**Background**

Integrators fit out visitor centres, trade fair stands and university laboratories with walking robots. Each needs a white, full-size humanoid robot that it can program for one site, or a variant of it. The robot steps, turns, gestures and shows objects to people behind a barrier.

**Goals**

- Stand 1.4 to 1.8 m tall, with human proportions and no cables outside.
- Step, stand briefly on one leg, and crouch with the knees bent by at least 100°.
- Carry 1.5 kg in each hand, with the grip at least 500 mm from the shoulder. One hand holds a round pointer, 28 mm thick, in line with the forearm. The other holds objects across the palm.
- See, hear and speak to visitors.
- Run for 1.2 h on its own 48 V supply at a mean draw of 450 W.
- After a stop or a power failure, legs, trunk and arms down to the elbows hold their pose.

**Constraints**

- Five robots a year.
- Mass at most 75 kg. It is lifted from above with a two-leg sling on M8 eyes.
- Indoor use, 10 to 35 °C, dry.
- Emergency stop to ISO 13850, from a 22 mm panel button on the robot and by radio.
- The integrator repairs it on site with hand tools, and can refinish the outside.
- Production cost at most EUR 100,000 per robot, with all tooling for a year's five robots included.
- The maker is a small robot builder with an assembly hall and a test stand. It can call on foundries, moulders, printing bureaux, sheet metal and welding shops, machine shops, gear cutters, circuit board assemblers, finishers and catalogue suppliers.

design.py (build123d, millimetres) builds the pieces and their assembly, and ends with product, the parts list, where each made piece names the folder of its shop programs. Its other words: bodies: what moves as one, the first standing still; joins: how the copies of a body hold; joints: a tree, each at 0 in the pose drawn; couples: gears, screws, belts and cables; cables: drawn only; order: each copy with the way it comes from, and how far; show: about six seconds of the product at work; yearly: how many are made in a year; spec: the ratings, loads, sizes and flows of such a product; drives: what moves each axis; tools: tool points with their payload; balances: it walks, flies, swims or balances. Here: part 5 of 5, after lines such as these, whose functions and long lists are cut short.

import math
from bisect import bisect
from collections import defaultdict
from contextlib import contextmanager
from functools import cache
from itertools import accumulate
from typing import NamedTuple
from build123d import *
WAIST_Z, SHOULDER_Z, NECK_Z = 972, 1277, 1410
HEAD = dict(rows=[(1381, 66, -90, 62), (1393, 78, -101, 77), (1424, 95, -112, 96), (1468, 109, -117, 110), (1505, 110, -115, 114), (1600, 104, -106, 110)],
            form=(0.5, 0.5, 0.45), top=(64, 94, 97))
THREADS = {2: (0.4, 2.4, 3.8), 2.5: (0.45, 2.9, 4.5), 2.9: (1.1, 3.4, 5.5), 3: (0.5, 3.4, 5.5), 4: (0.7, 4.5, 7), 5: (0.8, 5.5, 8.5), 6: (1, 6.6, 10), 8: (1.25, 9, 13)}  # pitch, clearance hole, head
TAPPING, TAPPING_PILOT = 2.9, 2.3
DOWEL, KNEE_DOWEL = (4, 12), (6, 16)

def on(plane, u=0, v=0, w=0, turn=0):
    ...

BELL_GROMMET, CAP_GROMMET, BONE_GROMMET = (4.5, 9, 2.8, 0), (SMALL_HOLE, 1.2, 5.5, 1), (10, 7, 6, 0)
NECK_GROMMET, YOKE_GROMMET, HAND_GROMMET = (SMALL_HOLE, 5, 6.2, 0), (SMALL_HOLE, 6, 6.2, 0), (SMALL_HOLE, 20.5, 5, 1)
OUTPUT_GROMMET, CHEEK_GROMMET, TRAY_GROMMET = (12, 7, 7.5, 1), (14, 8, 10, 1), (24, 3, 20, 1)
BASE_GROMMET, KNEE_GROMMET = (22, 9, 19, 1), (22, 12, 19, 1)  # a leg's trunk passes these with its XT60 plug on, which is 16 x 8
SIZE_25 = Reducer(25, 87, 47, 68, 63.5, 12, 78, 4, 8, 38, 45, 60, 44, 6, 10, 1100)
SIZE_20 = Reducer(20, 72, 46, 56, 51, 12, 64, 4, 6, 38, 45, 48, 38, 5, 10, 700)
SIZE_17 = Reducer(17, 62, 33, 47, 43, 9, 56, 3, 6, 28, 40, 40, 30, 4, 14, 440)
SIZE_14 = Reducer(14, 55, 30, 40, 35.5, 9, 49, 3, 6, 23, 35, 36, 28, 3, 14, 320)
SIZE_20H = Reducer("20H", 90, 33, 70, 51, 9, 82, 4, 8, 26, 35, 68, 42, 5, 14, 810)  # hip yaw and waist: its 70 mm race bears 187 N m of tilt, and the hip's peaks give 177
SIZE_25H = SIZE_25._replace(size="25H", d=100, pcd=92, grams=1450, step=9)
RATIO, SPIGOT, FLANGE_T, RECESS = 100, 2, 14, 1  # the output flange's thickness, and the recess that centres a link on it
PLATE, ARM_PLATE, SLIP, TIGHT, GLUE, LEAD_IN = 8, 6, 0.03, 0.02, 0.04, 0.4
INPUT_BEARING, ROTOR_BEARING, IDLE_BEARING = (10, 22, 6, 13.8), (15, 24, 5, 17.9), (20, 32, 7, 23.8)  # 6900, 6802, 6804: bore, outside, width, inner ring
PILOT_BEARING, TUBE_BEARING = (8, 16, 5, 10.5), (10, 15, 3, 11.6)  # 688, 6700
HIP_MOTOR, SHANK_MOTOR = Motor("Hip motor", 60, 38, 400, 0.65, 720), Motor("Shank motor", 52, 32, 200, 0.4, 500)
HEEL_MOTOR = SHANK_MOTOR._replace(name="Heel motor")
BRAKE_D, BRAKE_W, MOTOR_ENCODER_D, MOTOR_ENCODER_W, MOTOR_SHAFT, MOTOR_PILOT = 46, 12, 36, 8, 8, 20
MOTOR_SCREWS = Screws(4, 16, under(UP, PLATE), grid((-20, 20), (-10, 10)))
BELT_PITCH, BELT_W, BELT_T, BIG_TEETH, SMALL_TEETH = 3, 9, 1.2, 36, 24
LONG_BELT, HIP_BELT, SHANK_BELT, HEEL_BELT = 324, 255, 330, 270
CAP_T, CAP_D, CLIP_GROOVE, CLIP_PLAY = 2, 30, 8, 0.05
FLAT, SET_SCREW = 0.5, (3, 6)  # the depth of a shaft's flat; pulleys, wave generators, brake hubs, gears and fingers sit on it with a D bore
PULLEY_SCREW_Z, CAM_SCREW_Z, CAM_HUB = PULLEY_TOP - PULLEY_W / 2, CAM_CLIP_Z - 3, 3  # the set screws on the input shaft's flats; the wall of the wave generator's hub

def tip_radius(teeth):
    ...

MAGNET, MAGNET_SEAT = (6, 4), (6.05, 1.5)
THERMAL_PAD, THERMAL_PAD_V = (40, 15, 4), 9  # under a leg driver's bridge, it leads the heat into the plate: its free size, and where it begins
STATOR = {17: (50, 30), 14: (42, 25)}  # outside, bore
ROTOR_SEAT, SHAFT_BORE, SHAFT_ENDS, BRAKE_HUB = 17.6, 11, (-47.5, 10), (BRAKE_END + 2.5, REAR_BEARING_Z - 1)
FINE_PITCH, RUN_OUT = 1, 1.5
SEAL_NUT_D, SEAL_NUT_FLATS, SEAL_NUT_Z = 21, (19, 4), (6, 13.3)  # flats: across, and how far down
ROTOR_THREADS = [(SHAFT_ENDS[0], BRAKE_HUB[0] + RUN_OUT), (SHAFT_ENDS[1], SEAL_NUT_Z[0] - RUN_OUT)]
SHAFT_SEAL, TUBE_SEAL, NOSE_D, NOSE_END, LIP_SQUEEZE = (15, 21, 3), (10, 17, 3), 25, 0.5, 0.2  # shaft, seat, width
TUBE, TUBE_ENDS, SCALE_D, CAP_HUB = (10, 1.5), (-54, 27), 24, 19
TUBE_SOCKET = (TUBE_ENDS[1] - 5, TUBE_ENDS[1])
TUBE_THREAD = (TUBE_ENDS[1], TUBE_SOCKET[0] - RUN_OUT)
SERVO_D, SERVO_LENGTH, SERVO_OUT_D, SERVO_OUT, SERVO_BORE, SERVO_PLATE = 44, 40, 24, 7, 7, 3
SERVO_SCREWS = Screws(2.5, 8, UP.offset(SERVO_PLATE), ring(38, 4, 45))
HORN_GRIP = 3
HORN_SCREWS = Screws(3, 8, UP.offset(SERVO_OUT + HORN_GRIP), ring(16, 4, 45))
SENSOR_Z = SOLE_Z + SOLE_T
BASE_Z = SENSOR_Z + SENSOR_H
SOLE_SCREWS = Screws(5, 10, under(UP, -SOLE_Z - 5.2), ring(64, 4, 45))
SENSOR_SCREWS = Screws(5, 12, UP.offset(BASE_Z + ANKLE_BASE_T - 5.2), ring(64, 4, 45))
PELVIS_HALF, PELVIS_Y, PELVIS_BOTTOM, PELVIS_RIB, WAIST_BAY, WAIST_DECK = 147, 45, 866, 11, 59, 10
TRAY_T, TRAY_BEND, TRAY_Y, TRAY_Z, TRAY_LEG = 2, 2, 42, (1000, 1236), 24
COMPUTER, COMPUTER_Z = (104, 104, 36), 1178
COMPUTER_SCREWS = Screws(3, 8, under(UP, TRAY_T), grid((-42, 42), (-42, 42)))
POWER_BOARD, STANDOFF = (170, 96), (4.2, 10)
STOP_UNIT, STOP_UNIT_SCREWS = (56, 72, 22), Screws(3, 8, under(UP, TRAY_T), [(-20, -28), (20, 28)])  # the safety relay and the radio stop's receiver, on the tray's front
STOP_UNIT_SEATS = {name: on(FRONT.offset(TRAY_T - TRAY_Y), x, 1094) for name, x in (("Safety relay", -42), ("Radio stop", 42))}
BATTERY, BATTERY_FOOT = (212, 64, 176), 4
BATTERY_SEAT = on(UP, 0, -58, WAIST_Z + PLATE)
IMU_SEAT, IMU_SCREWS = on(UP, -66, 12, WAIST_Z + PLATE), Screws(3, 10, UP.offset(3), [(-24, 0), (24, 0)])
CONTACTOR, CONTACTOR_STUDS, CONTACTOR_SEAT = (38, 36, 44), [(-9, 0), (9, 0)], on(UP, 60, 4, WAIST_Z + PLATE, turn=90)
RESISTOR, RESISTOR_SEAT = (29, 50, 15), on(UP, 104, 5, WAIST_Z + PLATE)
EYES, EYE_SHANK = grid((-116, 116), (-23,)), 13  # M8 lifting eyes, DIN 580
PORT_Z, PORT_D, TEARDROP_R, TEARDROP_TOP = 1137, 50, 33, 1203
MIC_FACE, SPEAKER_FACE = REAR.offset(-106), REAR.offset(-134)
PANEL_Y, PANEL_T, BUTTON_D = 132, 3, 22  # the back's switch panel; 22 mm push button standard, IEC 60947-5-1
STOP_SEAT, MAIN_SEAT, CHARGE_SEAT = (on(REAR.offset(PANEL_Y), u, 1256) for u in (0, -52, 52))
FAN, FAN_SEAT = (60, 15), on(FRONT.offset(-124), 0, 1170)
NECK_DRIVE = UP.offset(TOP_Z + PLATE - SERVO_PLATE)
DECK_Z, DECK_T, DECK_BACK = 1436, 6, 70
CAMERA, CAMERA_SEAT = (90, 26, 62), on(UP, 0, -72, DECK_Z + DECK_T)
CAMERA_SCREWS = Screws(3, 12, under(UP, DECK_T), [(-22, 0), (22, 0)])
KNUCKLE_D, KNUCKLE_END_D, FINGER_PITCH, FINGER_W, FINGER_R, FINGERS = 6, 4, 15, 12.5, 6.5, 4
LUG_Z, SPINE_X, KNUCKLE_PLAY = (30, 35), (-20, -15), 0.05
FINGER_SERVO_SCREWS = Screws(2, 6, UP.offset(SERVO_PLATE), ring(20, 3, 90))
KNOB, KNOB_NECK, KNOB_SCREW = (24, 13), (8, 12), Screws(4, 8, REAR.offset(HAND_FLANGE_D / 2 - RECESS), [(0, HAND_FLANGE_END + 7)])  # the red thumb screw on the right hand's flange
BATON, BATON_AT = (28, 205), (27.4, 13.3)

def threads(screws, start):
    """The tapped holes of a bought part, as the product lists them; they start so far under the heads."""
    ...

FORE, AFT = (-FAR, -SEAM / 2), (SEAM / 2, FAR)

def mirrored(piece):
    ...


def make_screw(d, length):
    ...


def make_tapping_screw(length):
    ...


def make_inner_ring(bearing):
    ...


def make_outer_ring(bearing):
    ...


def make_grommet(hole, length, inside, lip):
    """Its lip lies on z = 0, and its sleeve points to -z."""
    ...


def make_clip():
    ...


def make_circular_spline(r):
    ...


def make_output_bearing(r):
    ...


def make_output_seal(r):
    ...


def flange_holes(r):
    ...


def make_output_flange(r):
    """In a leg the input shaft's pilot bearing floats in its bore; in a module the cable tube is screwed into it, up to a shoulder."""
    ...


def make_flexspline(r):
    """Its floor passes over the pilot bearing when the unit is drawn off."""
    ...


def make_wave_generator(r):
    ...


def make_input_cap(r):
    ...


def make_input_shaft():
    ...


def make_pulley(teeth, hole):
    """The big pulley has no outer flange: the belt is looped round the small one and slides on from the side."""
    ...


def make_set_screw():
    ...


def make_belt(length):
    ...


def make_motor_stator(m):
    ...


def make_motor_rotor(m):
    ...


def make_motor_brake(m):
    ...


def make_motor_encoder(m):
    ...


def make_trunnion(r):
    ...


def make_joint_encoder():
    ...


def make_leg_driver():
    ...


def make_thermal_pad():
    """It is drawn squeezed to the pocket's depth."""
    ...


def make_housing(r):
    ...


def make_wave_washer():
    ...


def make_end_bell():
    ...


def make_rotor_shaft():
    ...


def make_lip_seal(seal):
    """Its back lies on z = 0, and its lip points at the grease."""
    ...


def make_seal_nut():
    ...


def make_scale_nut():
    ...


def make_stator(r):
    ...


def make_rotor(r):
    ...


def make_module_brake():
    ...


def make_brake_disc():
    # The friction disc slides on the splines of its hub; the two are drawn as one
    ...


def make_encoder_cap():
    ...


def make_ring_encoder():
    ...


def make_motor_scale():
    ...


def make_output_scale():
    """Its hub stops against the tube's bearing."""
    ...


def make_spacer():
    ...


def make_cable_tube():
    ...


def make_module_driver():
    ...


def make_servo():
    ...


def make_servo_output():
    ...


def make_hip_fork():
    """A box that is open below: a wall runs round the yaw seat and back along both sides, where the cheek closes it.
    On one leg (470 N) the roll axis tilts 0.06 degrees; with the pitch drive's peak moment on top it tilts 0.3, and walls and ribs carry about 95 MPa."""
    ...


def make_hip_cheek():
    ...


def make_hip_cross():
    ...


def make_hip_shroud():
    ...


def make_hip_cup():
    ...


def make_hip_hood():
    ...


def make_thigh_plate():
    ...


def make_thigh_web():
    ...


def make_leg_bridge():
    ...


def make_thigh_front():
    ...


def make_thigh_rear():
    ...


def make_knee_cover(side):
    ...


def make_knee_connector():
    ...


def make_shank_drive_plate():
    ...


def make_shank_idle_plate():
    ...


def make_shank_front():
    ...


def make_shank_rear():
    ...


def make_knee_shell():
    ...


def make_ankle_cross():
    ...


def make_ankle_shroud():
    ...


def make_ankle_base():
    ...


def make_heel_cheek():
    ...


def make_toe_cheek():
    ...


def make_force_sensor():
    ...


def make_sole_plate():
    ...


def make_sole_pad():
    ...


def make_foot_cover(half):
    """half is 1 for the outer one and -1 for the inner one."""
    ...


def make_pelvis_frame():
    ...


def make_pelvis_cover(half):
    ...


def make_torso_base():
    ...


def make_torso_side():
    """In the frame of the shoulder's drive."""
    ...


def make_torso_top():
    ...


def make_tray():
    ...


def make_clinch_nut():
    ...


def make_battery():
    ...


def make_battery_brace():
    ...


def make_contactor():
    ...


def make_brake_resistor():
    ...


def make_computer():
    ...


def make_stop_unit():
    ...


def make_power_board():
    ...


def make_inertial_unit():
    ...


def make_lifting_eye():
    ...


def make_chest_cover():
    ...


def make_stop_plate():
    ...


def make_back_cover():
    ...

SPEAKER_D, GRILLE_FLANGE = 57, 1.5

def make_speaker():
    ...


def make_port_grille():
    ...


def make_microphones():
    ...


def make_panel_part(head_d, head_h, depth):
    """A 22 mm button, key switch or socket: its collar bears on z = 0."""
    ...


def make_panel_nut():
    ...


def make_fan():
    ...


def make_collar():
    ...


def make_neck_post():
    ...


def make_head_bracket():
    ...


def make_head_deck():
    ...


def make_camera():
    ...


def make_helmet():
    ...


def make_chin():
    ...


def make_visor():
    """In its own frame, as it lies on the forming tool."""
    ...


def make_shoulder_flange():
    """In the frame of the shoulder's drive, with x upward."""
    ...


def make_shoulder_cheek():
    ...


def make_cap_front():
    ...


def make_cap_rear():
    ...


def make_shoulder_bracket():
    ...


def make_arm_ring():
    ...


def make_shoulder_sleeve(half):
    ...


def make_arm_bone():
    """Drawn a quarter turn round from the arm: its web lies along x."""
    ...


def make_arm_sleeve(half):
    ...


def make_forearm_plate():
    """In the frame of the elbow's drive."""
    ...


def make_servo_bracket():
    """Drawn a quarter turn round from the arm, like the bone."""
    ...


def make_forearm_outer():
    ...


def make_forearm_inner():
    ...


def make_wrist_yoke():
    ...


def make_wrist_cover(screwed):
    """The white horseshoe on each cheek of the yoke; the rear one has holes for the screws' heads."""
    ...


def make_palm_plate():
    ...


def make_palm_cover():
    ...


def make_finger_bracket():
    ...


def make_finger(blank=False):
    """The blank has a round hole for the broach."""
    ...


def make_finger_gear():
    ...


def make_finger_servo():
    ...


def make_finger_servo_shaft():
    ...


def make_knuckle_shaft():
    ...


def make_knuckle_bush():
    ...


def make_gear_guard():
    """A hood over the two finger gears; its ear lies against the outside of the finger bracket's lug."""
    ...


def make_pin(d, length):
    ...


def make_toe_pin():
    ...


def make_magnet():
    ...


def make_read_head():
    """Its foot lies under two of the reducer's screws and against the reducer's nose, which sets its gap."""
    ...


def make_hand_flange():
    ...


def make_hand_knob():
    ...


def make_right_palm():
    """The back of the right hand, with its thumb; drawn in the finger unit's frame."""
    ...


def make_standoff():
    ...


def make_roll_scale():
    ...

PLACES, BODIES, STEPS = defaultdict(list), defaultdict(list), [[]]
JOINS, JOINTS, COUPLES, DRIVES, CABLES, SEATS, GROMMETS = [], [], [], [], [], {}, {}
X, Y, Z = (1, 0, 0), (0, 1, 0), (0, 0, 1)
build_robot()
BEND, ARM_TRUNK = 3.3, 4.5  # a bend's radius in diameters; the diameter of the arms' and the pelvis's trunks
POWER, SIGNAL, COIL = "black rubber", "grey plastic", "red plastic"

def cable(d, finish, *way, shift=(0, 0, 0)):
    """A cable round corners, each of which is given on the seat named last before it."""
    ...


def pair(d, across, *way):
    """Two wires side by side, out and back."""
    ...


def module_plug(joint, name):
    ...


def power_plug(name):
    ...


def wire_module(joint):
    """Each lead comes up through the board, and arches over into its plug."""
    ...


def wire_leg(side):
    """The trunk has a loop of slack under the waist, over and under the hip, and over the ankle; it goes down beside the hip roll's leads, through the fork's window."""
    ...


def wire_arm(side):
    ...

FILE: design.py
def wire_body():
    pelvis, torso, neck, head = (SEATS[name] for name in ("Pelvis", "Waist", "Neck yaw", "Neck pitch"))
    low, high, servo_end = COMPUTER_Z - COMPUTER[1] / 2, COMPUTER_Z + COMPUTER[1] / 2, NECK_DRIVE.origin.Z - SERVO_LENGTH
    back, contactor, resistor = BATTERY_SEAT.origin.Y + BATTERY[1] / 2, torso.at(CONTACTOR_SEAT), torso.at(RESISTOR_SEAT)
    live, switched = ((contactor, (*p, CONTACTOR[2] + 8)) for p in CONTACTOR_STUDS)
    cable(6.5, COIL, torso, (0, back, 1060), (12, -4, 1054), *live)
    cable(6.5, COIL, *live, torso, (110, -3, 1038), (112, 92, 1032), (84, 88, 1064), *power_plug("plus"))
    cable(6.5, COIL, *switched, torso, (103, 11, 1039), (106, 78, 1028), (26, 92, 1062), *power_plug("rail"))
    cable(6.5, POWER, torso, (96, back, 1024), (108, 10, 1024), (108, 98, 1024), (56, 96, 1038), *power_plug("minus"))
    cable(3, SIGNAL, contactor, (0, CONTACTOR[1] / 2, 30), torso, (10, 6, 1020), (-106, 20, 1086), (-106, 64, 1095), (-68, 72, 1106), *power_plug("coil"))
    cable(4, POWER, resistor, (0, RESISTOR[1] / 2, 8), torso, (96, 35, 1000), (60, 34, 1008), (-108, 14, 1034), (-112, 82, 1036), (-84, 82, 1066), *power_plug("dump"))
    cable(ARM_TRUNK, POWER, *power_plug("pelvis"), torso, (-53, 94, 1020), (-104, 87, 1025), (-106, 2, 1024), (0, 0, WAIST_Z + 48), pelvis, (0, 0, PELVIS_BOTTOM), (-35, -47, 849), (-13, -64, 878),
          *module_plug("Waist", "bus_a"))
    cable(ARM_TRUNK, POWER, *module_plug("Waist", "bus_b"), pelvis, (12, -66, 879), (70, -70, 915), (110, -62, 946), *module_plug("Left hip yaw", "bus_a"))
    cable(ARM_TRUNK, POWER, *module_plug("Left hip yaw", "bus_b"), pelvis, (90, -58, 948), (-106, -58, 948), *module_plug("Right hip yaw", "bus_b"))
    cable(2, SIGNAL, resistor, (5, RESISTOR[1] / 2, 6), torso, (105, 38, 994), (60, 28, 1004), (-102, 14, 1026), (-104, 72, 1030), (-86, 76, 1048), *power_plug("heat"))
    cable(4, SIGNAL, *power_plug("safety"), torso, (-8, 92, 1090), (-107, 84, 1102), (-107, 29, 1101), torso.at(STOP_UNIT_SEATS["Safety relay"]), (-STOP_UNIT[0] / 2, 10, STOP_UNIT[2] / 2))
    cable(3, SIGNAL, *power_plug("radio"), torso, (25, 92, 1098), (60, 100, 1090), (102, 74, 1102), (104, 26, 1098), torso.at(STOP_UNIT_SEATS["Radio stop"]), (STOP_UNIT[0] / 2, 0, STOP_UNIT[2] / 2))
    cable(4, POWER, *power_plug("stop"), torso, (55, 88, 1118), (41, 95, 1198), (5, 90, 1246), torso.at(STOP_SEAT), (0, 0, -36))
    cable(4, POWER, *power_plug("key"), torso, (73, 85, 1108), (61, 88, 1200), (53, 92, 1246), torso.at(MAIN_SEAT), (0, 0, -32))
    cable(4, POWER, *power_plug("charge"), torso, (55, 83, 1077), (-39, 98, 1128), (-52, 101, 1245), torso.at(CHARGE_SEAT), (0, 0, -20))
    cable(2.5, POWER, *power_plug("fan"), torso, (13, 95, 1104), torso.at(FAN_SEAT), (10, -FAN[0] / 2 + 2, 8))
    cable(3, POWER, *power_plug("vision"), torso, (-26, 76, 1112), (-44, 62, low))
    cable(3, POWER, *power_plug("motion"), torso, (34, 74, 1112), (30, 62, low))
    cable(4, SIGNAL, *power_plug("can"), torso, (-30, 84, 1094), (50, 60, 1116), (70, 56, low))
    cable(4, SIGNAL, torso, (16, 60, high), (16, 60, high + 15), (-16, 60, high + 15), (-16, 60, high))
    cable(2.5, SIGNAL, torso.at(IMU_SEAT), (0, 0, 18), torso, (-60, -8, 1030), (40, 14, 1140), (60, 31, 1240), (72, 48, 1242), (76, 56, high))
    pair(1.5, X, torso.at(MIC_FACE), (30, 1283, 3), torso, (-30, -81, 1278), (-42, -19, 1249), (-43, 49, 1238), (-44, 56, high))
    pair(1.5, X, torso.at(on(SPEAKER_FACE, 0, PORT_Z, GRILLE_FLANGE)), (0, 10, 20), torso, (-3, -108, 1153), (-20, -87, 1199), (-54, 9, 1242), (-54, 49, 1237), (-54, 56, high))
    cable(3, POWER, *power_plug("neck"), torso, (-86, 78, 1090), (-102, 66, 1089), (-101, 8, 1096), (-25, 8, 1241), (-14, 8, servo_end))
    cable(2.8, POWER, torso, (-19, -8, servo_end), (-19, -8, servo_end - 11), (-1.6, 0.6, servo_end - 11), neck, (-1.6, 0.6, 1350), (-23, 5, 1378), head, (-25, 8, 1402), (-SERVO_LENGTH / 2, 10, NECK_Z))
    cable(2.8, SIGNAL, torso, (-32, 56, high), (-25, 47, 1237), (1.6, -0.6, 1250), neck, (1.6, -0.6, 1350), (-2, -22, 1388), head, (-8, -31, 1432), (-10, -6, 1469), (-6, -22, 1493), head.at(CAMERA_SEAT), (-6, CAMERA[1] / 2, 48))


for name in [name for name in SEATS if name.endswith("module")]:
    wire_module(name.removesuffix(" module"))
for side in (1, -1):
    wire_leg(side)
    wire_arm(side)
wire_body()


def placed(name, piece):
    return [place * piece for place in PLACES[name]]


if __name__ == "__main__":
    assembly = Compound(children=[
        *placed("Pelvis frame", make_pelvis_frame()),  # Pelvis frame
        *placed("Motor housing 17", make_housing(SIZE_17)),  # Motor housing 17
        *placed("Rotor bearing outer ring", make_outer_ring(ROTOR_BEARING)),  # Rotor bearing outer ring
        *placed("Rotor bearing inner ring", make_inner_ring(ROTOR_BEARING)),  # Rotor bearing inner ring
        *placed("Stator 17", make_stator(SIZE_17)),  # Stator 17
        *placed("Rotor shaft", make_rotor_shaft()),  # Rotor shaft
        *placed("Rotor 17", make_rotor(SIZE_17)),  # Rotor 17
        *placed("End bell", make_end_bell()),  # End bell
        *placed("Grommet 4.5x9", make_grommet(*BELL_GROMMET)),  # Grommet 4.5x9
        *placed("Module brake", make_module_brake()),  # Module brake
        *placed("Brake disc", make_brake_disc()),  # Brake disc
        *placed("Shaft seal", make_lip_seal(SHAFT_SEAL)),  # Shaft seal
        *placed("Seal nut", make_seal_nut()),  # Seal nut
        *placed("Tube seal", make_lip_seal(TUBE_SEAL)),  # Tube seal
        *placed("Scale nut", make_scale_nut()),  # Scale nut
        *placed("Motor scale", make_motor_scale()),  # Motor scale
        *placed("Circular spline 17", make_circular_spline(SIZE_17)),  # Circular spline 17
        *placed("Output bearing 17", make_output_bearing(SIZE_17)),  # Output bearing 17
        *placed("Output seal 17", make_output_seal(SIZE_17)),  # Output seal 17
        *placed("Output flange 17", make_output_flange(SIZE_17)),  # Output flange 17
        *placed("Flexspline 17", make_flexspline(SIZE_17)),  # Flexspline 17
        *placed("Wave generator 17", make_wave_generator(SIZE_17)),  # Wave generator 17
        *placed("Circular spline 20H", make_circular_spline(SIZE_20H)),  # Circular spline 20H
        *placed("Output bearing 20H", make_output_bearing(SIZE_20H)),  # Output bearing 20H

        *placed("Output seal 20H", make_output_seal(SIZE_20H)),  # Output seal 20H
        *placed("Output flange 20H", make_output_flange(SIZE_20H)),  # Output flange 20H
        *placed("Flexspline 20H", make_flexspline(SIZE_20H)),  # Flexspline 20H
        *placed("Wave generator 20H", make_wave_generator(SIZE_20H)),  # Wave generator 20H
        *placed("Screw M3x40", make_screw(3, 40)),  # Screw M3x40
        *placed("Screw M4x35", make_screw(4, 35)),  # Screw M4x35
        *placed("Cable tube", make_cable_tube()),  # Cable tube
        *placed("Output scale", make_output_scale()),  # Output scale
        *placed("Ring encoder", make_ring_encoder()),  # Ring encoder
        *placed("Wave washer", make_wave_washer()),  # Wave washer
        *placed("Encoder cap", make_encoder_cap()),  # Encoder cap
        *placed("Grommet 7.5x1.2", make_grommet(*CAP_GROMMET)),  # Grommet 7.5x1.2
        *placed("Tube bearing outer ring", make_outer_ring(TUBE_BEARING)),  # Tube bearing outer ring
        *placed("Tube bearing inner ring", make_inner_ring(TUBE_BEARING)),  # Tube bearing inner ring
        *placed("Screw M3x30", make_screw(3, 30)),  # Screw M3x30
        *placed("Spacer", make_spacer()),  # Spacer
        *placed("Module driver", make_module_driver()),  # Module driver
        *placed("Screw M3x35", make_screw(3, 35)),  # Screw M3x35
        *placed("Thermal pad", make_thermal_pad()),  # Thermal pad
        *placed("Leg driver", make_leg_driver()),  # Leg driver
        *placed("Screw M3x8", make_screw(3, 8)),  # Screw M3x8
        *placed("Hip fork", make_hip_fork()),  # Hip fork
        *placed("Screw M4x16", make_screw(4, 16)),  # Screw M4x16
        *placed("Grommet 22x9", make_grommet(*BASE_GROMMET)),  # Grommet 22x9
        *placed("Hip cheek", make_hip_cheek()),  # Hip cheek
        *placed("Input cap 25", make_input_cap(SIZE_25)),  # Input cap 25
        *placed("Input bearing outer ring", make_outer_ring(INPUT_BEARING)),  # Input bearing outer ring
        *placed("Input bearing inner ring", make_inner_ring(INPUT_BEARING)),  # Input bearing inner ring
        *placed("Input shaft", make_input_shaft()),  # Input shaft
        *placed("Pilot bearing outer ring", make_outer_ring(PILOT_BEARING)),  # Pilot bearing outer ring
        *placed("Pilot bearing inner ring", make_inner_ring(PILOT_BEARING)),  # Pilot bearing inner ring
        *placed("Circular spline 25", make_circular_spline(SIZE_25)),  # Circular spline 25
        *placed("Output bearing 25", make_output_bearing(SIZE_25)),  # Output bearing 25
        *placed("Output seal 25", make_output_seal(SIZE_25)),  # Output seal 25
        *placed("Output flange 25", make_output_flange(SIZE_25)),  # Output flange 25
        *placed("Flexspline 25", make_flexspline(SIZE_25)),  # Flexspline 25
        *placed("Wave generator 25", make_wave_generator(SIZE_25)),  # Wave generator 25
        *placed("Circular spline 25H", make_circular_spline(SIZE_25H)),  # Circular spline 25H
        *placed("Output bearing 25H", make_output_bearing(SIZE_25H)),  # Output bearing 25H
        *placed("Output seal 25H", make_output_seal(SIZE_25H)),  # Output seal 25H
        *placed("Output flange 25H", make_output_flange(SIZE_25H)),  # Output flange 25H
        *placed("Flexspline 25H", make_flexspline(SIZE_25H)),  # Flexspline 25H
        *placed("Wave generator 25H", make_wave_generator(SIZE_25H)),  # Wave generator 25H
        *placed("Screw M4x45", make_screw(4, 45)),  # Screw M4x45
        *placed("Reducer pulley", make_pulley(BIG_TEETH, INPUT_BEARING[0])),  # Reducer pulley
        *placed("Set screw", make_set_screw()),  # Set screw
        *placed("Shaft clip", make_clip()),  # Shaft clip
        *placed("Hip motor stator", make_motor_stator(HIP_MOTOR)),  # Hip motor stator
        *placed("Hip motor rotor", make_motor_rotor(HIP_MOTOR)),  # Hip motor rotor
        *placed("Hip motor encoder", make_motor_encoder(HIP_MOTOR)),  # Hip motor encoder
        *placed("Hip motor brake", make_motor_brake(HIP_MOTOR)),  # Hip motor brake
        *placed("Motor pulley", make_pulley(SMALL_TEETH, MOTOR_SHAFT)),  # Motor pulley
        *placed("Belt 255", make_belt(HIP_BELT)),  # Belt 255
        *placed("Roll scale", make_roll_scale()),  # Roll scale
        *placed("Roll read head", make_read_head()),  # Roll read head
        *placed("Screw M4x50", make_screw(4, 50)),  # Screw M4x50
        *placed("Dowel 4x12", make_pin(*DOWEL)),  # Dowel 4x12
        *placed("Dowel 6x16", make_pin(*KNEE_DOWEL)),  # Dowel 6x16
        *placed("Hip cross", make_hip_cross()),  # Hip cross
        *placed("Screw M6x16", make_screw(6, 16)),  # Screw M6x16
        *placed("Hip shroud", make_hip_shroud()),  # Hip shroud
        *placed("Thigh plate", make_thigh_plate()),  # Thigh plate
        *placed("Belt 324", make_belt(LONG_BELT)),  # Belt 324
        *placed("Idle bearing outer ring", make_outer_ring(IDLE_BEARING)),  # Idle bearing outer ring
        *placed("Idle bearing inner ring", make_inner_ring(IDLE_BEARING)),  # Idle bearing inner ring
        *placed("Thigh web", make_thigh_web()),  # Thigh web
        *placed("Leg bridge", make_leg_bridge()),  # Leg bridge
        *placed("Trunnion 25", make_trunnion(SIZE_25)),  # Trunnion 25
        *placed("Screw M6x20", make_screw(6, 20)),  # Screw M6x20
        *placed("Encoder magnet", make_magnet()),  # Encoder magnet
        *placed("Knee connector", make_knee_connector()),  # Knee connector
        *placed("Grommet 22x12", make_grommet(*KNEE_GROMMET)),  # Grommet 22x12
        *placed("Knee shell", make_knee_shell()),  # Knee shell
        *placed("Joint encoder", make_joint_encoder()),  # Joint encoder
        *placed("Screw M3x10", make_screw(3, 10)),  # Screw M3x10
        *placed("Left sole plate", make_sole_plate()),  # Left sole plate
        *placed("Force sensor", make_force_sensor()),  # Force sensor
        *placed("Screw M5x10", make_screw(5, 10)),  # Screw M5x10
        *placed("Left sole pad", make_sole_pad()),  # Left sole pad
        *placed("Ankle base", make_ankle_base()),  # Ankle base
        *placed("Screw M5x12", make_screw(5, 12)),  # Screw M5x12
        *placed("Left heel cheek", make_heel_cheek()),  # Left heel cheek
        *placed("Input cap 20", make_input_cap(SIZE_20)),  # Input cap 20
        *placed("Circular spline 20", make_circular_spline(SIZE_20)),  # Circular spline 20
        *placed("Output bearing 20", make_output_bearing(SIZE_20)),  # Output bearing 20
        *placed("Output seal 20", make_output_seal(SIZE_20)),  # Output seal 20
        *placed("Output flange 20", make_output_flange(SIZE_20)),  # Output flange 20
        *placed("Flexspline 20", make_flexspline(SIZE_20)),  # Flexspline 20
        *placed("Wave generator 20", make_wave_generator(SIZE_20)),  # Wave generator 20
        *placed("Heel motor stator", make_motor_stator(HEEL_MOTOR)),  # Heel motor stator
        *placed("Heel motor rotor", make_motor_rotor(HEEL_MOTOR)),  # Heel motor rotor
        *placed("Heel motor encoder", make_motor_encoder(HEEL_MOTOR)),  # Heel motor encoder
        *placed("Heel motor brake", make_motor_brake(HEEL_MOTOR)),  # Heel motor brake
        *placed("Belt 270", make_belt(HEEL_BELT)),  # Belt 270
        *placed("Ankle cross", make_ankle_cross()),  # Ankle cross
        *placed("Screw M5x16", make_screw(5, 16)),  # Screw M5x16
        *placed("Toe pin", make_toe_pin()),  # Toe pin
        *placed("Ankle shroud", make_ankle_shroud()),  # Ankle shroud
        *placed("Toe cheek", make_toe_cheek()),  # Toe cheek
        *placed("Screw M5x30", make_screw(5, 30)),  # Screw M5x30
        *placed("Screw M5x20", make_screw(5, 20)),  # Screw M5x20
        *placed("Left outer foot cover", make_foot_cover(1)),  # Left outer foot cover
        *placed("Left inner foot cover", make_foot_cover(-1)),  # Left inner foot cover
        *placed("Shank drive plate", make_shank_drive_plate()),  # Shank drive plate
        *placed("Shank motor stator", make_motor_stator(SHANK_MOTOR)),  # Shank motor stator
        *placed("Shank motor rotor", make_motor_rotor(SHANK_MOTOR)),  # Shank motor rotor
        *placed("Shank motor encoder", make_motor_encoder(SHANK_MOTOR)),  # Shank motor encoder
        *placed("Shank motor brake", make_motor_brake(SHANK_MOTOR)),  # Shank motor brake
        *placed("Belt 330", make_belt(SHANK_BELT)),  # Belt 330
        *placed("Trunnion 20", make_trunnion(SIZE_20)),  # Trunnion 20
        *placed("Shank idle plate", make_shank_idle_plate()),  # Shank idle plate
        *placed("Shank front", make_shank_front()),  # Shank front
        *placed("Shank rear", make_shank_rear()),  # Shank rear
        *placed("Thigh front", make_thigh_front()),  # Thigh front
        *placed("Thigh rear", make_thigh_rear()),  # Thigh rear
        *placed("Knee drive cover", make_knee_cover(-1)),  # Knee drive cover
        *placed("Knee idle cover", make_knee_cover(1)),  # Knee idle cover
        *placed("Hip hood", make_hip_hood()),  # Hip hood
        *placed("Hip cup", make_hip_cup()),  # Hip cup
        *placed("Right sole plate", mirrored(make_sole_plate())),  # Right sole plate
        *placed("Right sole pad", mirrored(make_sole_pad())),  # Right sole pad
        *placed("Right heel cheek", mirrored(make_heel_cheek())),  # Right heel cheek
        *placed("Right outer foot cover", mirrored(make_foot_cover(1))),  # Right outer foot cover
        *placed("Right inner foot cover", mirrored(make_foot_cover(-1))),  # Right inner foot cover
        *placed("Pelvis front", make_pelvis_cover(FORE)),  # Pelvis front
        *placed("Pelvis rear", make_pelvis_cover(AFT)),  # Pelvis rear
        *placed("Torso base", make_torso_base()),  # Torso base
        *placed("Grommet 12x7", make_grommet(*OUTPUT_GROMMET)),  # Grommet 12x7
        *placed("Inertial unit", make_inertial_unit()),  # Inertial unit
        *placed("Battery", make_battery()),  # Battery
        *placed("Battery brace", make_battery_brace()),  # Battery brace
        *placed("Contactor", make_contactor()),  # Contactor
        *placed("Screw M4x10", make_screw(4, 10)),  # Screw M4x10
        *placed("Brake resistor", make_brake_resistor()),  # Brake resistor
        *placed("Torso side", make_torso_side()),  # Torso side
        *placed("Torso top", make_torso_top()),  # Torso top
        *placed("Servo", make_servo()),  # Servo
        *placed("Servo output", make_servo_output()),  # Servo output
        *placed("Screw M2.5x8", make_screw(2.5, 8)),  # Screw M2.5x8
        *placed("Electronics tray", make_tray()),  # Electronics tray
        *placed("Standoff", make_standoff()),  # Standoff
        *placed("Clinch nut", make_clinch_nut()),  # Clinch nut
        *placed("Grommet 24x3", make_grommet(*TRAY_GROMMET)),  # Grommet 24x3
        *placed("Safety relay", make_stop_unit()),  # Safety relay
        *placed("Radio stop", make_stop_unit()),  # Radio stop
        *placed("Power board", make_power_board()),  # Power board
        *placed("Motion computer", make_computer()),  # Motion computer
        *placed("Vision computer", make_computer()),  # Vision computer
        *placed("Lifting eye", make_lifting_eye()),  # Lifting eye
        *placed("Neck post", make_neck_post()),  # Neck post
        *placed("Grommet 7.5x5", make_grommet(*NECK_GROMMET)),  # Grommet 7.5x5
        *placed("Neck collar", make_collar()),  # Neck collar
        *placed("Head bracket", make_head_bracket()),  # Head bracket
        *placed("Head deck", make_head_deck()),  # Head deck
        *placed("Stereo camera", make_camera()),  # Stereo camera
        *placed("Screw M3x12", make_screw(3, 12)),  # Screw M3x12
        *placed("Chin", make_chin()),  # Chin
        *placed("Tapping screw 13", make_tapping_screw(13)),  # Tapping screw 13
        *placed("Visor", make_visor()),  # Visor
        *placed("Helmet", make_helmet()),  # Helmet
        *placed("Chest cover", make_chest_cover()),  # Chest cover
        *placed("Port grille", make_port_grille()),  # Port grille
        *placed("Speaker", make_speaker()),  # Speaker
        *placed("Microphone array", make_microphones()),  # Microphone array
        *placed("Tapping screw 9.5", make_tapping_screw(9.5)),  # Tapping screw 9.5
        *placed("Back cover", make_back_cover()),  # Back cover
        *placed("Stop plate", make_stop_plate()),  # Stop plate
        *placed("Fan", make_fan()),  # Fan
        *placed("Stop button", make_panel_part(38, 26, 36)),  # Stop button
        *placed("Panel nut", make_panel_nut()),  # Panel nut
        *placed("Main switch", make_panel_part(20, 14, 32)),  # Main switch
        *placed("Charge socket", make_panel_part(24, 13, 20)),  # Charge socket
        *placed("Shoulder flange", make_shoulder_flange()),  # Shoulder flange
        *placed("Left shoulder cheek", make_shoulder_cheek()),  # Left shoulder cheek
        *placed("Grommet 14x8", make_grommet(*CHEEK_GROMMET)),  # Grommet 14x8
        *placed("Left cap rear", make_cap_rear()),  # Left cap rear
        *placed("Shoulder bracket", make_shoulder_bracket()),  # Shoulder bracket
        *placed("Arm ring", make_arm_ring()),  # Arm ring
        *placed("Motor housing 14", make_housing(SIZE_14)),  # Motor housing 14
        *placed("Stator 14", make_stator(SIZE_14)),  # Stator 14
        *placed("Rotor 14", make_rotor(SIZE_14)),  # Rotor 14
        *placed("Circular spline 14", make_circular_spline(SIZE_14)),  # Circular spline 14
        *placed("Output bearing 14", make_output_bearing(SIZE_14)),  # Output bearing 14
        *placed("Output seal 14", make_output_seal(SIZE_14)),  # Output seal 14
        *placed("Output flange 14", make_output_flange(SIZE_14)),  # Output flange 14
        *placed("Flexspline 14", make_flexspline(SIZE_14)),  # Flexspline 14
        *placed("Wave generator 14", make_wave_generator(SIZE_14)),  # Wave generator 14
        *placed("Arm bone", make_arm_bone()),  # Arm bone
        *placed("Grommet 10x7", make_grommet(*BONE_GROMMET)),  # Grommet 10x7
        *placed("Screw M3x16", make_screw(3, 16)),  # Screw M3x16
        *placed("Forearm plate", make_forearm_plate()),  # Forearm plate
        *placed("Servo bracket", make_servo_bracket()),  # Servo bracket
        *placed("Wrist yoke", make_wrist_yoke()),  # Wrist yoke
        *placed("Grommet 7.5x6", make_grommet(*YOKE_GROMMET)),  # Grommet 7.5x6
        *placed("Palm plate", make_palm_plate()),  # Palm plate
        *placed("Palm cover", make_palm_cover()),  # Palm cover
        *placed("Finger bracket", make_finger_bracket()),  # Finger bracket
        *placed("Knuckle bush", make_knuckle_bush()),  # Knuckle bush
        *placed("Finger servo", make_finger_servo()),  # Finger servo
        *placed("Finger servo shaft", make_finger_servo_shaft()),  # Finger servo shaft
        *placed("Screw M2x6", make_screw(2, 6)),  # Screw M2x6
        *placed("Metal finger", make_finger()),  # Metal finger
        *placed("Knuckle shaft", make_knuckle_shaft()),  # Knuckle shaft
        *placed("Finger gear", make_finger_gear()),  # Finger gear
        *placed("Metal finger guard", make_gear_guard()),  # Metal finger guard
        *placed("Wrist front cover", make_wrist_cover(False)),  # Wrist front cover
        *placed("Wrist rear cover", make_wrist_cover(True)),  # Wrist rear cover
        *placed("Arm sleeve front", make_arm_sleeve(FORE)),  # Arm sleeve front
        *placed("Arm sleeve rear", make_arm_sleeve(AFT)),  # Arm sleeve rear
        *placed("Left forearm outer", make_forearm_outer()),  # Left forearm outer
        *placed("Left forearm inner", make_forearm_inner()),  # Left forearm inner
        *placed("Shoulder sleeve front", make_shoulder_sleeve(FORE)),  # Shoulder sleeve front
        *placed("Shoulder sleeve rear", make_shoulder_sleeve(AFT)),  # Shoulder sleeve rear
        *placed("Left cap front", make_cap_front()),  # Left cap front
        *placed("Right shoulder cheek", mirrored(make_shoulder_cheek())),  # Right shoulder cheek
        *placed("Right cap rear", mirrored(make_cap_rear())),  # Right cap rear
        *placed("Hand flange", make_hand_flange()),  # Hand flange
        *placed("Hand knob", make_hand_knob()),  # Hand knob
        *placed("Grommet 7.5x20.5", make_grommet(*HAND_GROMMET)),  # Grommet 7.5x20.5
        *placed("Right palm", make_right_palm()),  # Right palm
        *placed("White finger", make_finger()),  # White finger
        *placed("White finger guard", make_gear_guard()),  # White finger guard
        *placed("Right forearm outer", mirrored(make_forearm_outer())),  # Right forearm outer
        *placed("Right forearm inner", mirrored(make_forearm_inner())),  # Right forearm inner
        *placed("Right cap front", mirrored(make_cap_front())),  # Right cap front
        *placed("Baton", make_pin(*BATON)),  # Baton
    ])


# ================================================================ the product
def made(material, finish, *names, **more):
    return {name: {"folder": name.lower().replace(" ", "_"), "material": material, "finish": finish, **more} for name in names}


def bought(what, grams, finish="steel", material="steel", **more):
    return {"bought": what, "grams": round(grams, 1), "finish": finish, "material": material, **more}


def pairs(*names):
    return [f"{side} {name}" for name in names for side in ("Left", "Right")]


def reducer_parts(r):
    what = f"strain wave reducer, size {r.size}, {RATIO}:1, with {r.race_d + 2} mm crossed roller bearing and lip seal"
    socket = thread(False, TUBE[0], FINE_PITCH, *TUBE_SOCKET) if r.hollow else []
    parts = {"Circular spline": bought(what, 0.2 * r.grams), "Output bearing": bought(what, 0.39 * r.grams), "Output seal": bought(what, 0.01 * r.grams, "black rubber", "rubber"),
             "Output flange": bought(what, 0.24 * r.grams, threads=threads(flange_holes(r), 0) + socket), "Flexspline": bought(what, 0.05 * r.grams),
             "Wave generator": bought(what, 0.11 * r.grams, threads=[] if r.hollow else hub_thread(r.shaft / 2 + CAM_HUB, r.shaft, CAM_SCREW_Z))}
    return {f"{part} {r.size}": entry for part, entry in parts.items()}


def motor_parts(m):
    what = f"brushless servo motor 48 V {m.watts} W, {m.torque} N m, 0.06 N m/A, with single-turn absolute encoder (14 bit, SPI and A/B) and 48 V spring-applied brake of 1.3 N m"
    parts = {"stator": bought(what, 0.58 * m.grams, "black paint", threads=threads(MOTOR_SCREWS, PLATE)), "rotor": bought(what, 0.22 * m.grams),
             "encoder": bought(what, 0.04 * m.grams, "black plastic", "PA6"), "brake": bought(what, 0.16 * m.grams)}
    return {f"{m.name} {part}": entry for part, entry in parts.items()}


def thread(male, d, pitch, z0, z1):
    return [{"male": male, "d": d, "pitch": pitch, "from": [0, 0, z0], "to": [0, 0, z1]}]


def hub_thread(outside, hole, z=PULLEY_SCREW_Z):
    return [{"male": False, "d": SET_SCREW[0], "pitch": THREADS[SET_SCREW[0]][0], "from": [0, outside, z], "to": [0, hole / 2 - FLAT, z]}]


WHITE, NAVY, ANODISED = "#f1ede6 paint", "#151a45 paint", "anodised aluminium"
BRAKE, RING_ENCODER = "spring-applied brake 48 V 6 W, 0.5 N m, with floating disc on a splined hub", "dual magnetic ring encoder 5 V, 19 bit, absolute"
SERVO, GRIP_SERVO = "geared bus servo 48 V 40 W, 150:1, hollow shaft, with encoder and driver", "geared bus servo 48 V 10 W, 250:1, with encoder and driver"
PANEL_THREAD = thread(True, BUTTON_D, 1, 0, -12)
PIECES = {
    **made("aluminium 7075-T6", ANODISED, "Hip fork", "Hip cheek", "Hip cross", "Thigh plate", "Thigh web", "Leg bridge", "Knee connector", "Shank drive plate", "Shank idle plate",
           "Ankle cross", "Ankle base", "Toe cheek", *pairs("heel cheek"), "Trunnion 25", "Trunnion 20", "Neck post"),
    **made("aluminium 6061-T6", ANODISED, *pairs("sole plate", "shoulder cheek"), "Pelvis frame", "Torso base", "Torso side", "Torso top", "Head bracket", "Head deck",
           "Shoulder flange", "Shoulder bracket", "Arm ring", "Arm bone", "Forearm plate", "Servo bracket", "Palm plate", "Finger bracket", "Metal finger", "Hand flange",
           "Input cap 25", "Input cap 20", "Motor housing 17", "Motor housing 14", "End bell", "Encoder cap", "Battery brace"),
    **made("aluminium 6061-T6", NAVY, "Wrist yoke"),
    **made("aluminium 6061-T6", WHITE, "White finger"),
    **made("aluminium 5052-H32", "aluminium", "Electronics tray"),
    **made("aluminium 5052-H32", "#f6c500 paint", "Stop plate"),
    **made("stainless steel 303", "stainless steel", "Input shaft", "Knuckle shaft", "Toe pin"),
    **made("stainless steel 303", "stainless steel", "Rotor shaft", threads=[t for ends in ROTOR_THREADS for t in thread(True, SIZE_17.shaft, FINE_PITCH, *ends)]),
    **made("stainless steel 304", "stainless steel", "Cable tube", threads=thread(True, TUBE[0], FINE_PITCH, *TUBE_THREAD)),
    **made("brass C360", "brass", "Finger gear"),
    **made("brass C360", "brass", "Seal nut", threads=thread(False, SIZE_17.shaft, FINE_PITCH, SEAL_NUT_Z[0], SEAL_NUT_Z[1] - TUBE_SEAL[2])),
    **made("brass C360", "brass", "Scale nut", threads=thread(False, SIZE_17.shaft, FINE_PITCH, BRAKE_HUB[0], SHAFT_ENDS[0])),
    **made("rubber", "black rubber", *pairs("sole pad")),
    **made("PA12", WHITE, "Helmet", "Chin", "Chest cover", "Back cover", "Pelvis front", "Pelvis rear", "Hip cup", "Hip hood", "Hip shroud", "Thigh front", "Thigh rear",
           "Knee drive cover", "Knee idle cover", "Knee shell", "Shank front", "Shank rear", "Ankle shroud", "Shoulder sleeve front", "Shoulder sleeve rear", "Arm sleeve front",
           "Arm sleeve rear", "Wrist front cover", "Wrist rear cover", "Right palm", "White finger guard", "Neck collar",
           *pairs("outer foot cover", "inner foot cover", "cap front", "cap rear", "forearm outer", "forearm inner")),
    **made("PA12", NAVY, "Palm cover"),
    **made("PA12", "black paint", "Port grille"),
    **made("PA12", "grey paint", "Metal finger guard"),
    **made("PC", "#2c0c58 plastic", "Visor"),
    **made("FR4", "green", "Leg driver", "Module driver", "Power board"),
    **{name: entry for r in (SIZE_25, SIZE_25H, SIZE_20, SIZE_20H, SIZE_17, SIZE_14) for name, entry in reducer_parts(r).items()},
    **{name: entry for m in (HIP_MOTOR, SHANK_MOTOR, HEEL_MOTOR) for name, entry in motor_parts(m).items()},
    **{f"{part} {size}": bought(f"frameless brushless motor 48 V {watts} W, {torque} N m, 0.12 N m/A, {STATOR[size][0]} mm", share * grams, finish)
       for size, watts, torque, grams in ((17, 150, 0.45, 150), (14, 80, 0.25, 100)) for part, share, finish in (("Stator", 0.75, "copper"), ("Rotor", 0.25, "steel"))},
    **{f"{name} bearing {part} ring": {"bought": f"BEARING {number}"} for name, number in (("Input", 6900), ("Idle", 6804), ("Pilot", 688)) for part in ("inner", "outer")},
    **{f"Rotor bearing {part} ring": bought("sealed ball bearing 6802-2RS C3, 15 x 24 x 5, for spring preload", 3.5) for part in ("inner", "outer")},
    **{f"Belt {length}": bought(f"toothed belt {length}-3GT-9, glass cords, 180 N working tension", length / 45, "black rubber", "rubber") for length in (LONG_BELT, HIP_BELT, SHANK_BELT, HEEL_BELT)},
    **{name: {"bought": "ISO4762 " + name.split()[1]} for name in PLACES if name.startswith("Screw")},
    **{name: {"bought": f"TAPPING {TAPPING}x{name.split()[2]}"} for name in PLACES if name.startswith("Tapping")},
    **{name: bought(f"rubber grommet for a {hole:g} mm hole, {length} long, bore {inside:g}", (hole**2 - inside**2) * (length + lip) / 1000 + 0.1, "black rubber", "rubber")
       for name, (hole, length, inside, lip) in GROMMETS.items()},
    "Reducer pulley": bought(f"timing pulley 3GT, {BIG_TEETH} teeth, one flange, D bore 10, M3 set screw hole", 24, "aluminium", "aluminium", threads=hub_thread(tip_radius(BIG_TEETH), INPUT_BEARING[0])),
    "Motor pulley": bought(f"timing pulley 3GT, {SMALL_TEETH} teeth, D bore 8, M3 set screw hole", 10, "aluminium", "aluminium", threads=hub_thread(tip_radius(SMALL_TEETH), MOTOR_SHAFT)),
    "Set screw": {"bought": "ISO4026 M{}x{}".format(*SET_SCREW)},
    **{name: bought("radial lip seal {} x {} x {}, NBR on a steel ring".format(*seal), 1.2, "black rubber", "rubber NBR") for name, seal in (("Shaft seal", SHAFT_SEAL), ("Tube seal", TUBE_SEAL))},
    "Module brake": bought(BRAKE, 85), "Brake disc": bought(BRAKE, 12),
    "Ring encoder": bought(RING_ENCODER, 18, "black plastic", "PA6"), "Motor scale": bought(RING_ENCODER, 3), "Output scale": bought(RING_ENCODER, 5),
    "Roll read head": bought("magnetic ring encoder 5 V, 19 bit, absolute", 6, "aluminium", "aluminium"), "Roll scale": bought("magnetic ring encoder 5 V, 19 bit, absolute", 22),
    "Joint encoder": bought("on-axis magnetic encoder 5 V, 14 bit, absolute", 12, "black plastic", "PA6"),
    "Servo": bought(SERVO, 165, "black paint", "aluminium", threads=threads(SERVO_SCREWS, SERVO_PLATE)),
    "Servo output": bought(SERVO, 25, threads=threads(HORN_SCREWS, HORN_GRIP)),
    "Finger servo": bought(GRIP_SERVO, 62, "black paint", "aluminium", threads=threads(FINGER_SERVO_SCREWS, SERVO_PLATE)), "Finger servo shaft": bought(GRIP_SERVO, 4),
    "Shaft clip": {"bought": f"DIN6799 {CLIP_GROOVE}"}, "Encoder magnet": {"bought": "MAGNET {}x{}".format(*MAGNET)}, "Clinch nut": {"bought": "CLINCH M3"},
    "Standoff": {"bought": f"STANDOFF M3x{STANDOFF[1]}"},
    "Dowel 4x12": {"bought": "ISO2338 {}x{}".format(*DOWEL)}, "Dowel 6x16": bought("dowel pin ISO 8735 {} x {}, tapped for a puller".format(*KNEE_DOWEL), 3.2),
    **{f"Tube bearing {part} ring": bought("ball bearing 6700, 10 x 15 x 3", 0.7) for part in ("inner", "outer")},
    "Wave washer": bought("nested wave washer for a 24 mm bearing, four turns, 2.7 free, 90 N at 1.3", 1.1, material="spring steel"), "Spacer": bought("spacer sleeve 3.2 x 6 x 3.5", 0.6, "brass", "brass"),
    "Thermal pad": bought("thermal gap pad {} x {} x {}, 6 W/mK, insulating, adhesive on one side".format(*THERMAL_PAD), 7.5, "grey plastic", "silicone"),
    "Contactor": bought("DC contactor 80 V 100 A, with arc magnets, mirror contact and 12 V 3 W coil", 190, "black plastic", "PBT-GF30"),
    "Brake resistor": bought("brake resistor 2.2 ohm, 500 J a stop, with thermal switch, in an aluminium case", 30, "aluminium", "aluminium"),
    "Safety relay": bought("safety relay 12 V 2 W, two channels with cross-fault detection, monitored start, one instant contact, and two force-guided make contacts of 6 A that open after a set delay of up to 3 s", 140, "yellow plastic", "PA6",
                           threads=threads(STOP_UNIT_SCREWS, TRAY_T)),
    "Radio stop": bought("radio stop receiver 12 V 1.5 W, two force-guided contacts that open without its transmitter's signal", 110, "grey plastic", "PA6",
                         threads=threads(STOP_UNIT_SCREWS, TRAY_T)),
    "Knuckle bush": bought(f"sintered bronze bush {KNUCKLE_END_D} x {KNUCKLE_D} x {LUG_Z[1] - LUG_Z[0]}", 0.6, "bronze", "sintered bronze"),
    "Lifting eye": bought("lifting eye DIN 580 M8", 60, "blackened steel", threads=thread(True, 8, 1.25, 0, -EYE_SHANK)),
    "Hand knob": bought("thumb screw M4 x 8, with a 24 mm knob", 8, "red plastic", "PA6", threads=thread(True, KNOB_SCREW.d, THREADS[KNOB_SCREW.d][0], 0, -KNOB_SCREW.length)),
    "Force sensor": bought("six-axis force and torque sensor 48 V 2 W, 2000 N, CAN", 380, "aluminium", "aluminium",
                           threads=threads(SOLE_SCREWS, SENSOR_Z + SOLE_SCREWS.plane.origin.Z * -1) + threads(SENSOR_SCREWS, SENSOR_SCREWS.plane.origin.Z - BASE_Z)),
    "Battery": bought("lithium battery pack 48 V 14 Ah, 60 A (100 A for 10 s), with fuse, protection board, thermistor, steel-bushed feet and keyed XT90 plug", 4300, "dark grey plastic", "ABS"),
    "Motion computer": bought("fanless computer 12 V 15 W, with CAN ports and 12 V inputs and outputs", 480, "black paint", "aluminium", threads=threads(COMPUTER_SCREWS, TRAY_T)),
    "Vision computer": bought("fanless computer 12 V 20 W, with radio link", 480, "black paint", "aluminium", threads=threads(COMPUTER_SCREWS, TRAY_T)),
    "Inertial unit": bought("inertial sensor 5 V 0.5 W", 35, "orange paint", "aluminium"),
    "Stereo camera": bought("stereo camera 5 V 2 W on its stand", 130, "black paint", "aluminium", threads=threads(CAMERA_SCREWS, DECK_T)),
    "Microphone array": bought("array of four microphones 5 V 0.3 W", 12, "black plastic", "ABS"),
    "Speaker": bought("loudspeaker 8 ohm 3 W, 57 mm", 55, "black paint"),
    "Fan": bought("fan 12 V 1.5 W, 60 mm", 35, "black plastic", "PA6"),
    "Stop button": bought("emergency stop button 22 mm, 60 V 6 A, two break contacts", 45, "red plastic", "PA6", threads=PANEL_THREAD),
    "Main switch": bought("key switch 22 mm, 60 V 6 A, off, on and sprung start", 40, "black plastic", "PA6", threads=PANEL_THREAD),
    "Charge socket": bought("charging socket 22 mm, 60 V 5 A, with cap", 25, "black plastic", "PA6", threads=PANEL_THREAD),
    "Panel nut": bought("panel nut M22x1", 3, "black plastic", "PA6", threads=thread(False, BUTTON_D, 1, -PANEL_T, -PANEL_T - 4)),
    "Baton": bought("baton {} x {}".format(*BATON), 90, "#1c120e plastic", "ABS", prop=True),
}


def gait(side, hip, knee, ankle):
    return {f"{side} hip pitch": hip, f"{side} knee": knee, f"{side} ankle pitch": ankle}


def sway(angle):
    return {"Left hip roll": angle, "Right hip roll": -angle, "Left ankle roll": -angle, "Right ankle roll": angle}


SWAY = 9
MOVES = [
    sway(SWAY),
    {**gait("Left", 42, 66, 24), **sway(SWAY), "Left hip yaw": 10, "Left shoulder pitch": -20, "Left shoulder roll": 8, "Left elbow": 30, "Right shoulder pitch": 12, "Waist": 8, "Neck yaw": -20},
    sway(SWAY),
    sway(-SWAY),
    {**gait("Right", 42, 66, 24), **sway(-SWAY), "Right hip yaw": 10, "Left shoulder pitch": 30, "Left elbow": 50, "Right shoulder pitch": -25, "Waist": -8, "Neck yaw": 20},
    sway(-SWAY),
    {"Waist": 25, "Neck yaw": 30, "Neck pitch": -12, "Left shoulder pitch": 70, "Left shoulder roll": 35, "Left upper arm": 35, "Left elbow": 85, "Left forearm": 50,
     "Left wrist": 25, "Left fingers": 60, "Right shoulder roll": 12, "Right elbow": 25},
    {"Waist": -20, "Neck yaw": -25, "Neck pitch": 10, "Left shoulder pitch": 70, "Left shoulder roll": 20, "Left upper arm": -20, "Left elbow": 60, "Left wrist": -25,
     "Right shoulder pitch": 25, "Right shoulder roll": 25, "Right upper arm": 20, "Right elbow": -45, "Right forearm": -25, "Right wrist": -25},
    {},
]
AT_REST = {joint: 0 for move in MOVES for joint in move}

product = {
    "name": "Full-size humanoid robot",
    "yearly": 5,
    "pieces": PIECES,
    "bodies": dict(BODIES),
    "joins": JOINS,
    "joints": JOINTS,
    "couples": COUPLES,
    "drives": DRIVES,
    "tools": [{"on": "Finger bracket-1", "at": SEATS["Left fingers"].point(*BATON_AT), "payload_kg": 1.5},
              {"on": "Finger bracket-2", "at": SEATS["Right fingers"].point(*BATON_AT), "payload_kg": 1.5}],
    "balances": True,
    # Supply. Battery, 48 V, 60 A (100 A for 10 s), fused inside; 10 mm2 leads to the contactor and the power board. The charge socket feeds it through 5 A.
    #   12 V 5 A, through 5 A, the key switch and 1 ohm against ringing: both computers, the fan, and through 1 A the stop circuit.
    #   Stop circuit: a safety relay with two channels, which only the key starts, and only while the contactor is open. The stop button and the radio stop
    #   each open both. On its instant contact the motion computer halts arms, waist and neck and sets both feet down; its two delayed contacts open after the set time.
    #   A guard relay drops when the motion computer's beat stops, when the chopper fails or stays on, and when the brake resistor is hot. Two of its contacts
    #   lie in line with the delayed ones and cut at once; two more open both channels, and only the key picks it up again.
    #   One delayed contact of the safety relay feeds the contactor, and the other the 12 V run lines, each through its own diode and fuse. Without its run line
    #   every bridge is off and every brake falls in; forearms, wrists, fingers and neck have none, and lose their 48 V. The motion computer reads all three contacts.
    #   48 V drive rail, behind the contactor, precharged through a diode and 4.7 ohm; above 56 V the brake resistor takes 25 A from it through 30 A,
    #   and a suppressor diode clamps what is left.
    #   5 V from the computers: inertial unit (motion); camera, microphones and speaker (vision).
    # Each trunk has its own fuse, carries 48 V, CAN and the run line, and goes into and out of every driver on its way by plugs; one socket of the last stays free.
    #   Each leg, 30 A, 2.5 mm2 in PTFE: the leg drivers, 26 A peak, of hip roll, hip pitch, knee, ankle pitch and ankle roll;
    #   a lead each to motor, brake (48 V), motor encoder and joint encoder (5 V). Both encoders are absolute, so a leg holds its load before its brakes open.
    #   The last driver feeds the force sensor through 2 A.
    #   Pelvis and each arm, 7.5 A, 0.75 mm2: the module drivers, 6 A peak, of waist and hip yaws, and of shoulder pitch and roll, upper arm and elbow;
    #   a lead each to stator, brake and ring encoder. The elbow's feeds the servos of forearm, wrist and fingers through 2 A.
    #   Neck, 2 A: its two servos. Servos take 48 V, and have their own drivers and encoders.
    # The legs' trunks are finished leads, whose XT60 plugs pass every opening on their way. Crimped leads are threaded through the hollow joints before
    # their contacts go into the plugs. All are tied to the frame beside each plug; ties are left out
    "cables": CABLES,
    "order": STEPS[0],
    "show": [{"move": {**AT_REST, **move}, "seconds": 0.9} for move in MOVES],
    "spec": {"size": [None, None, HEAD["rows"][-1][0]], "grams": 60000, "volts": 48, "watts": 450, "run_hours": 1.2},
}
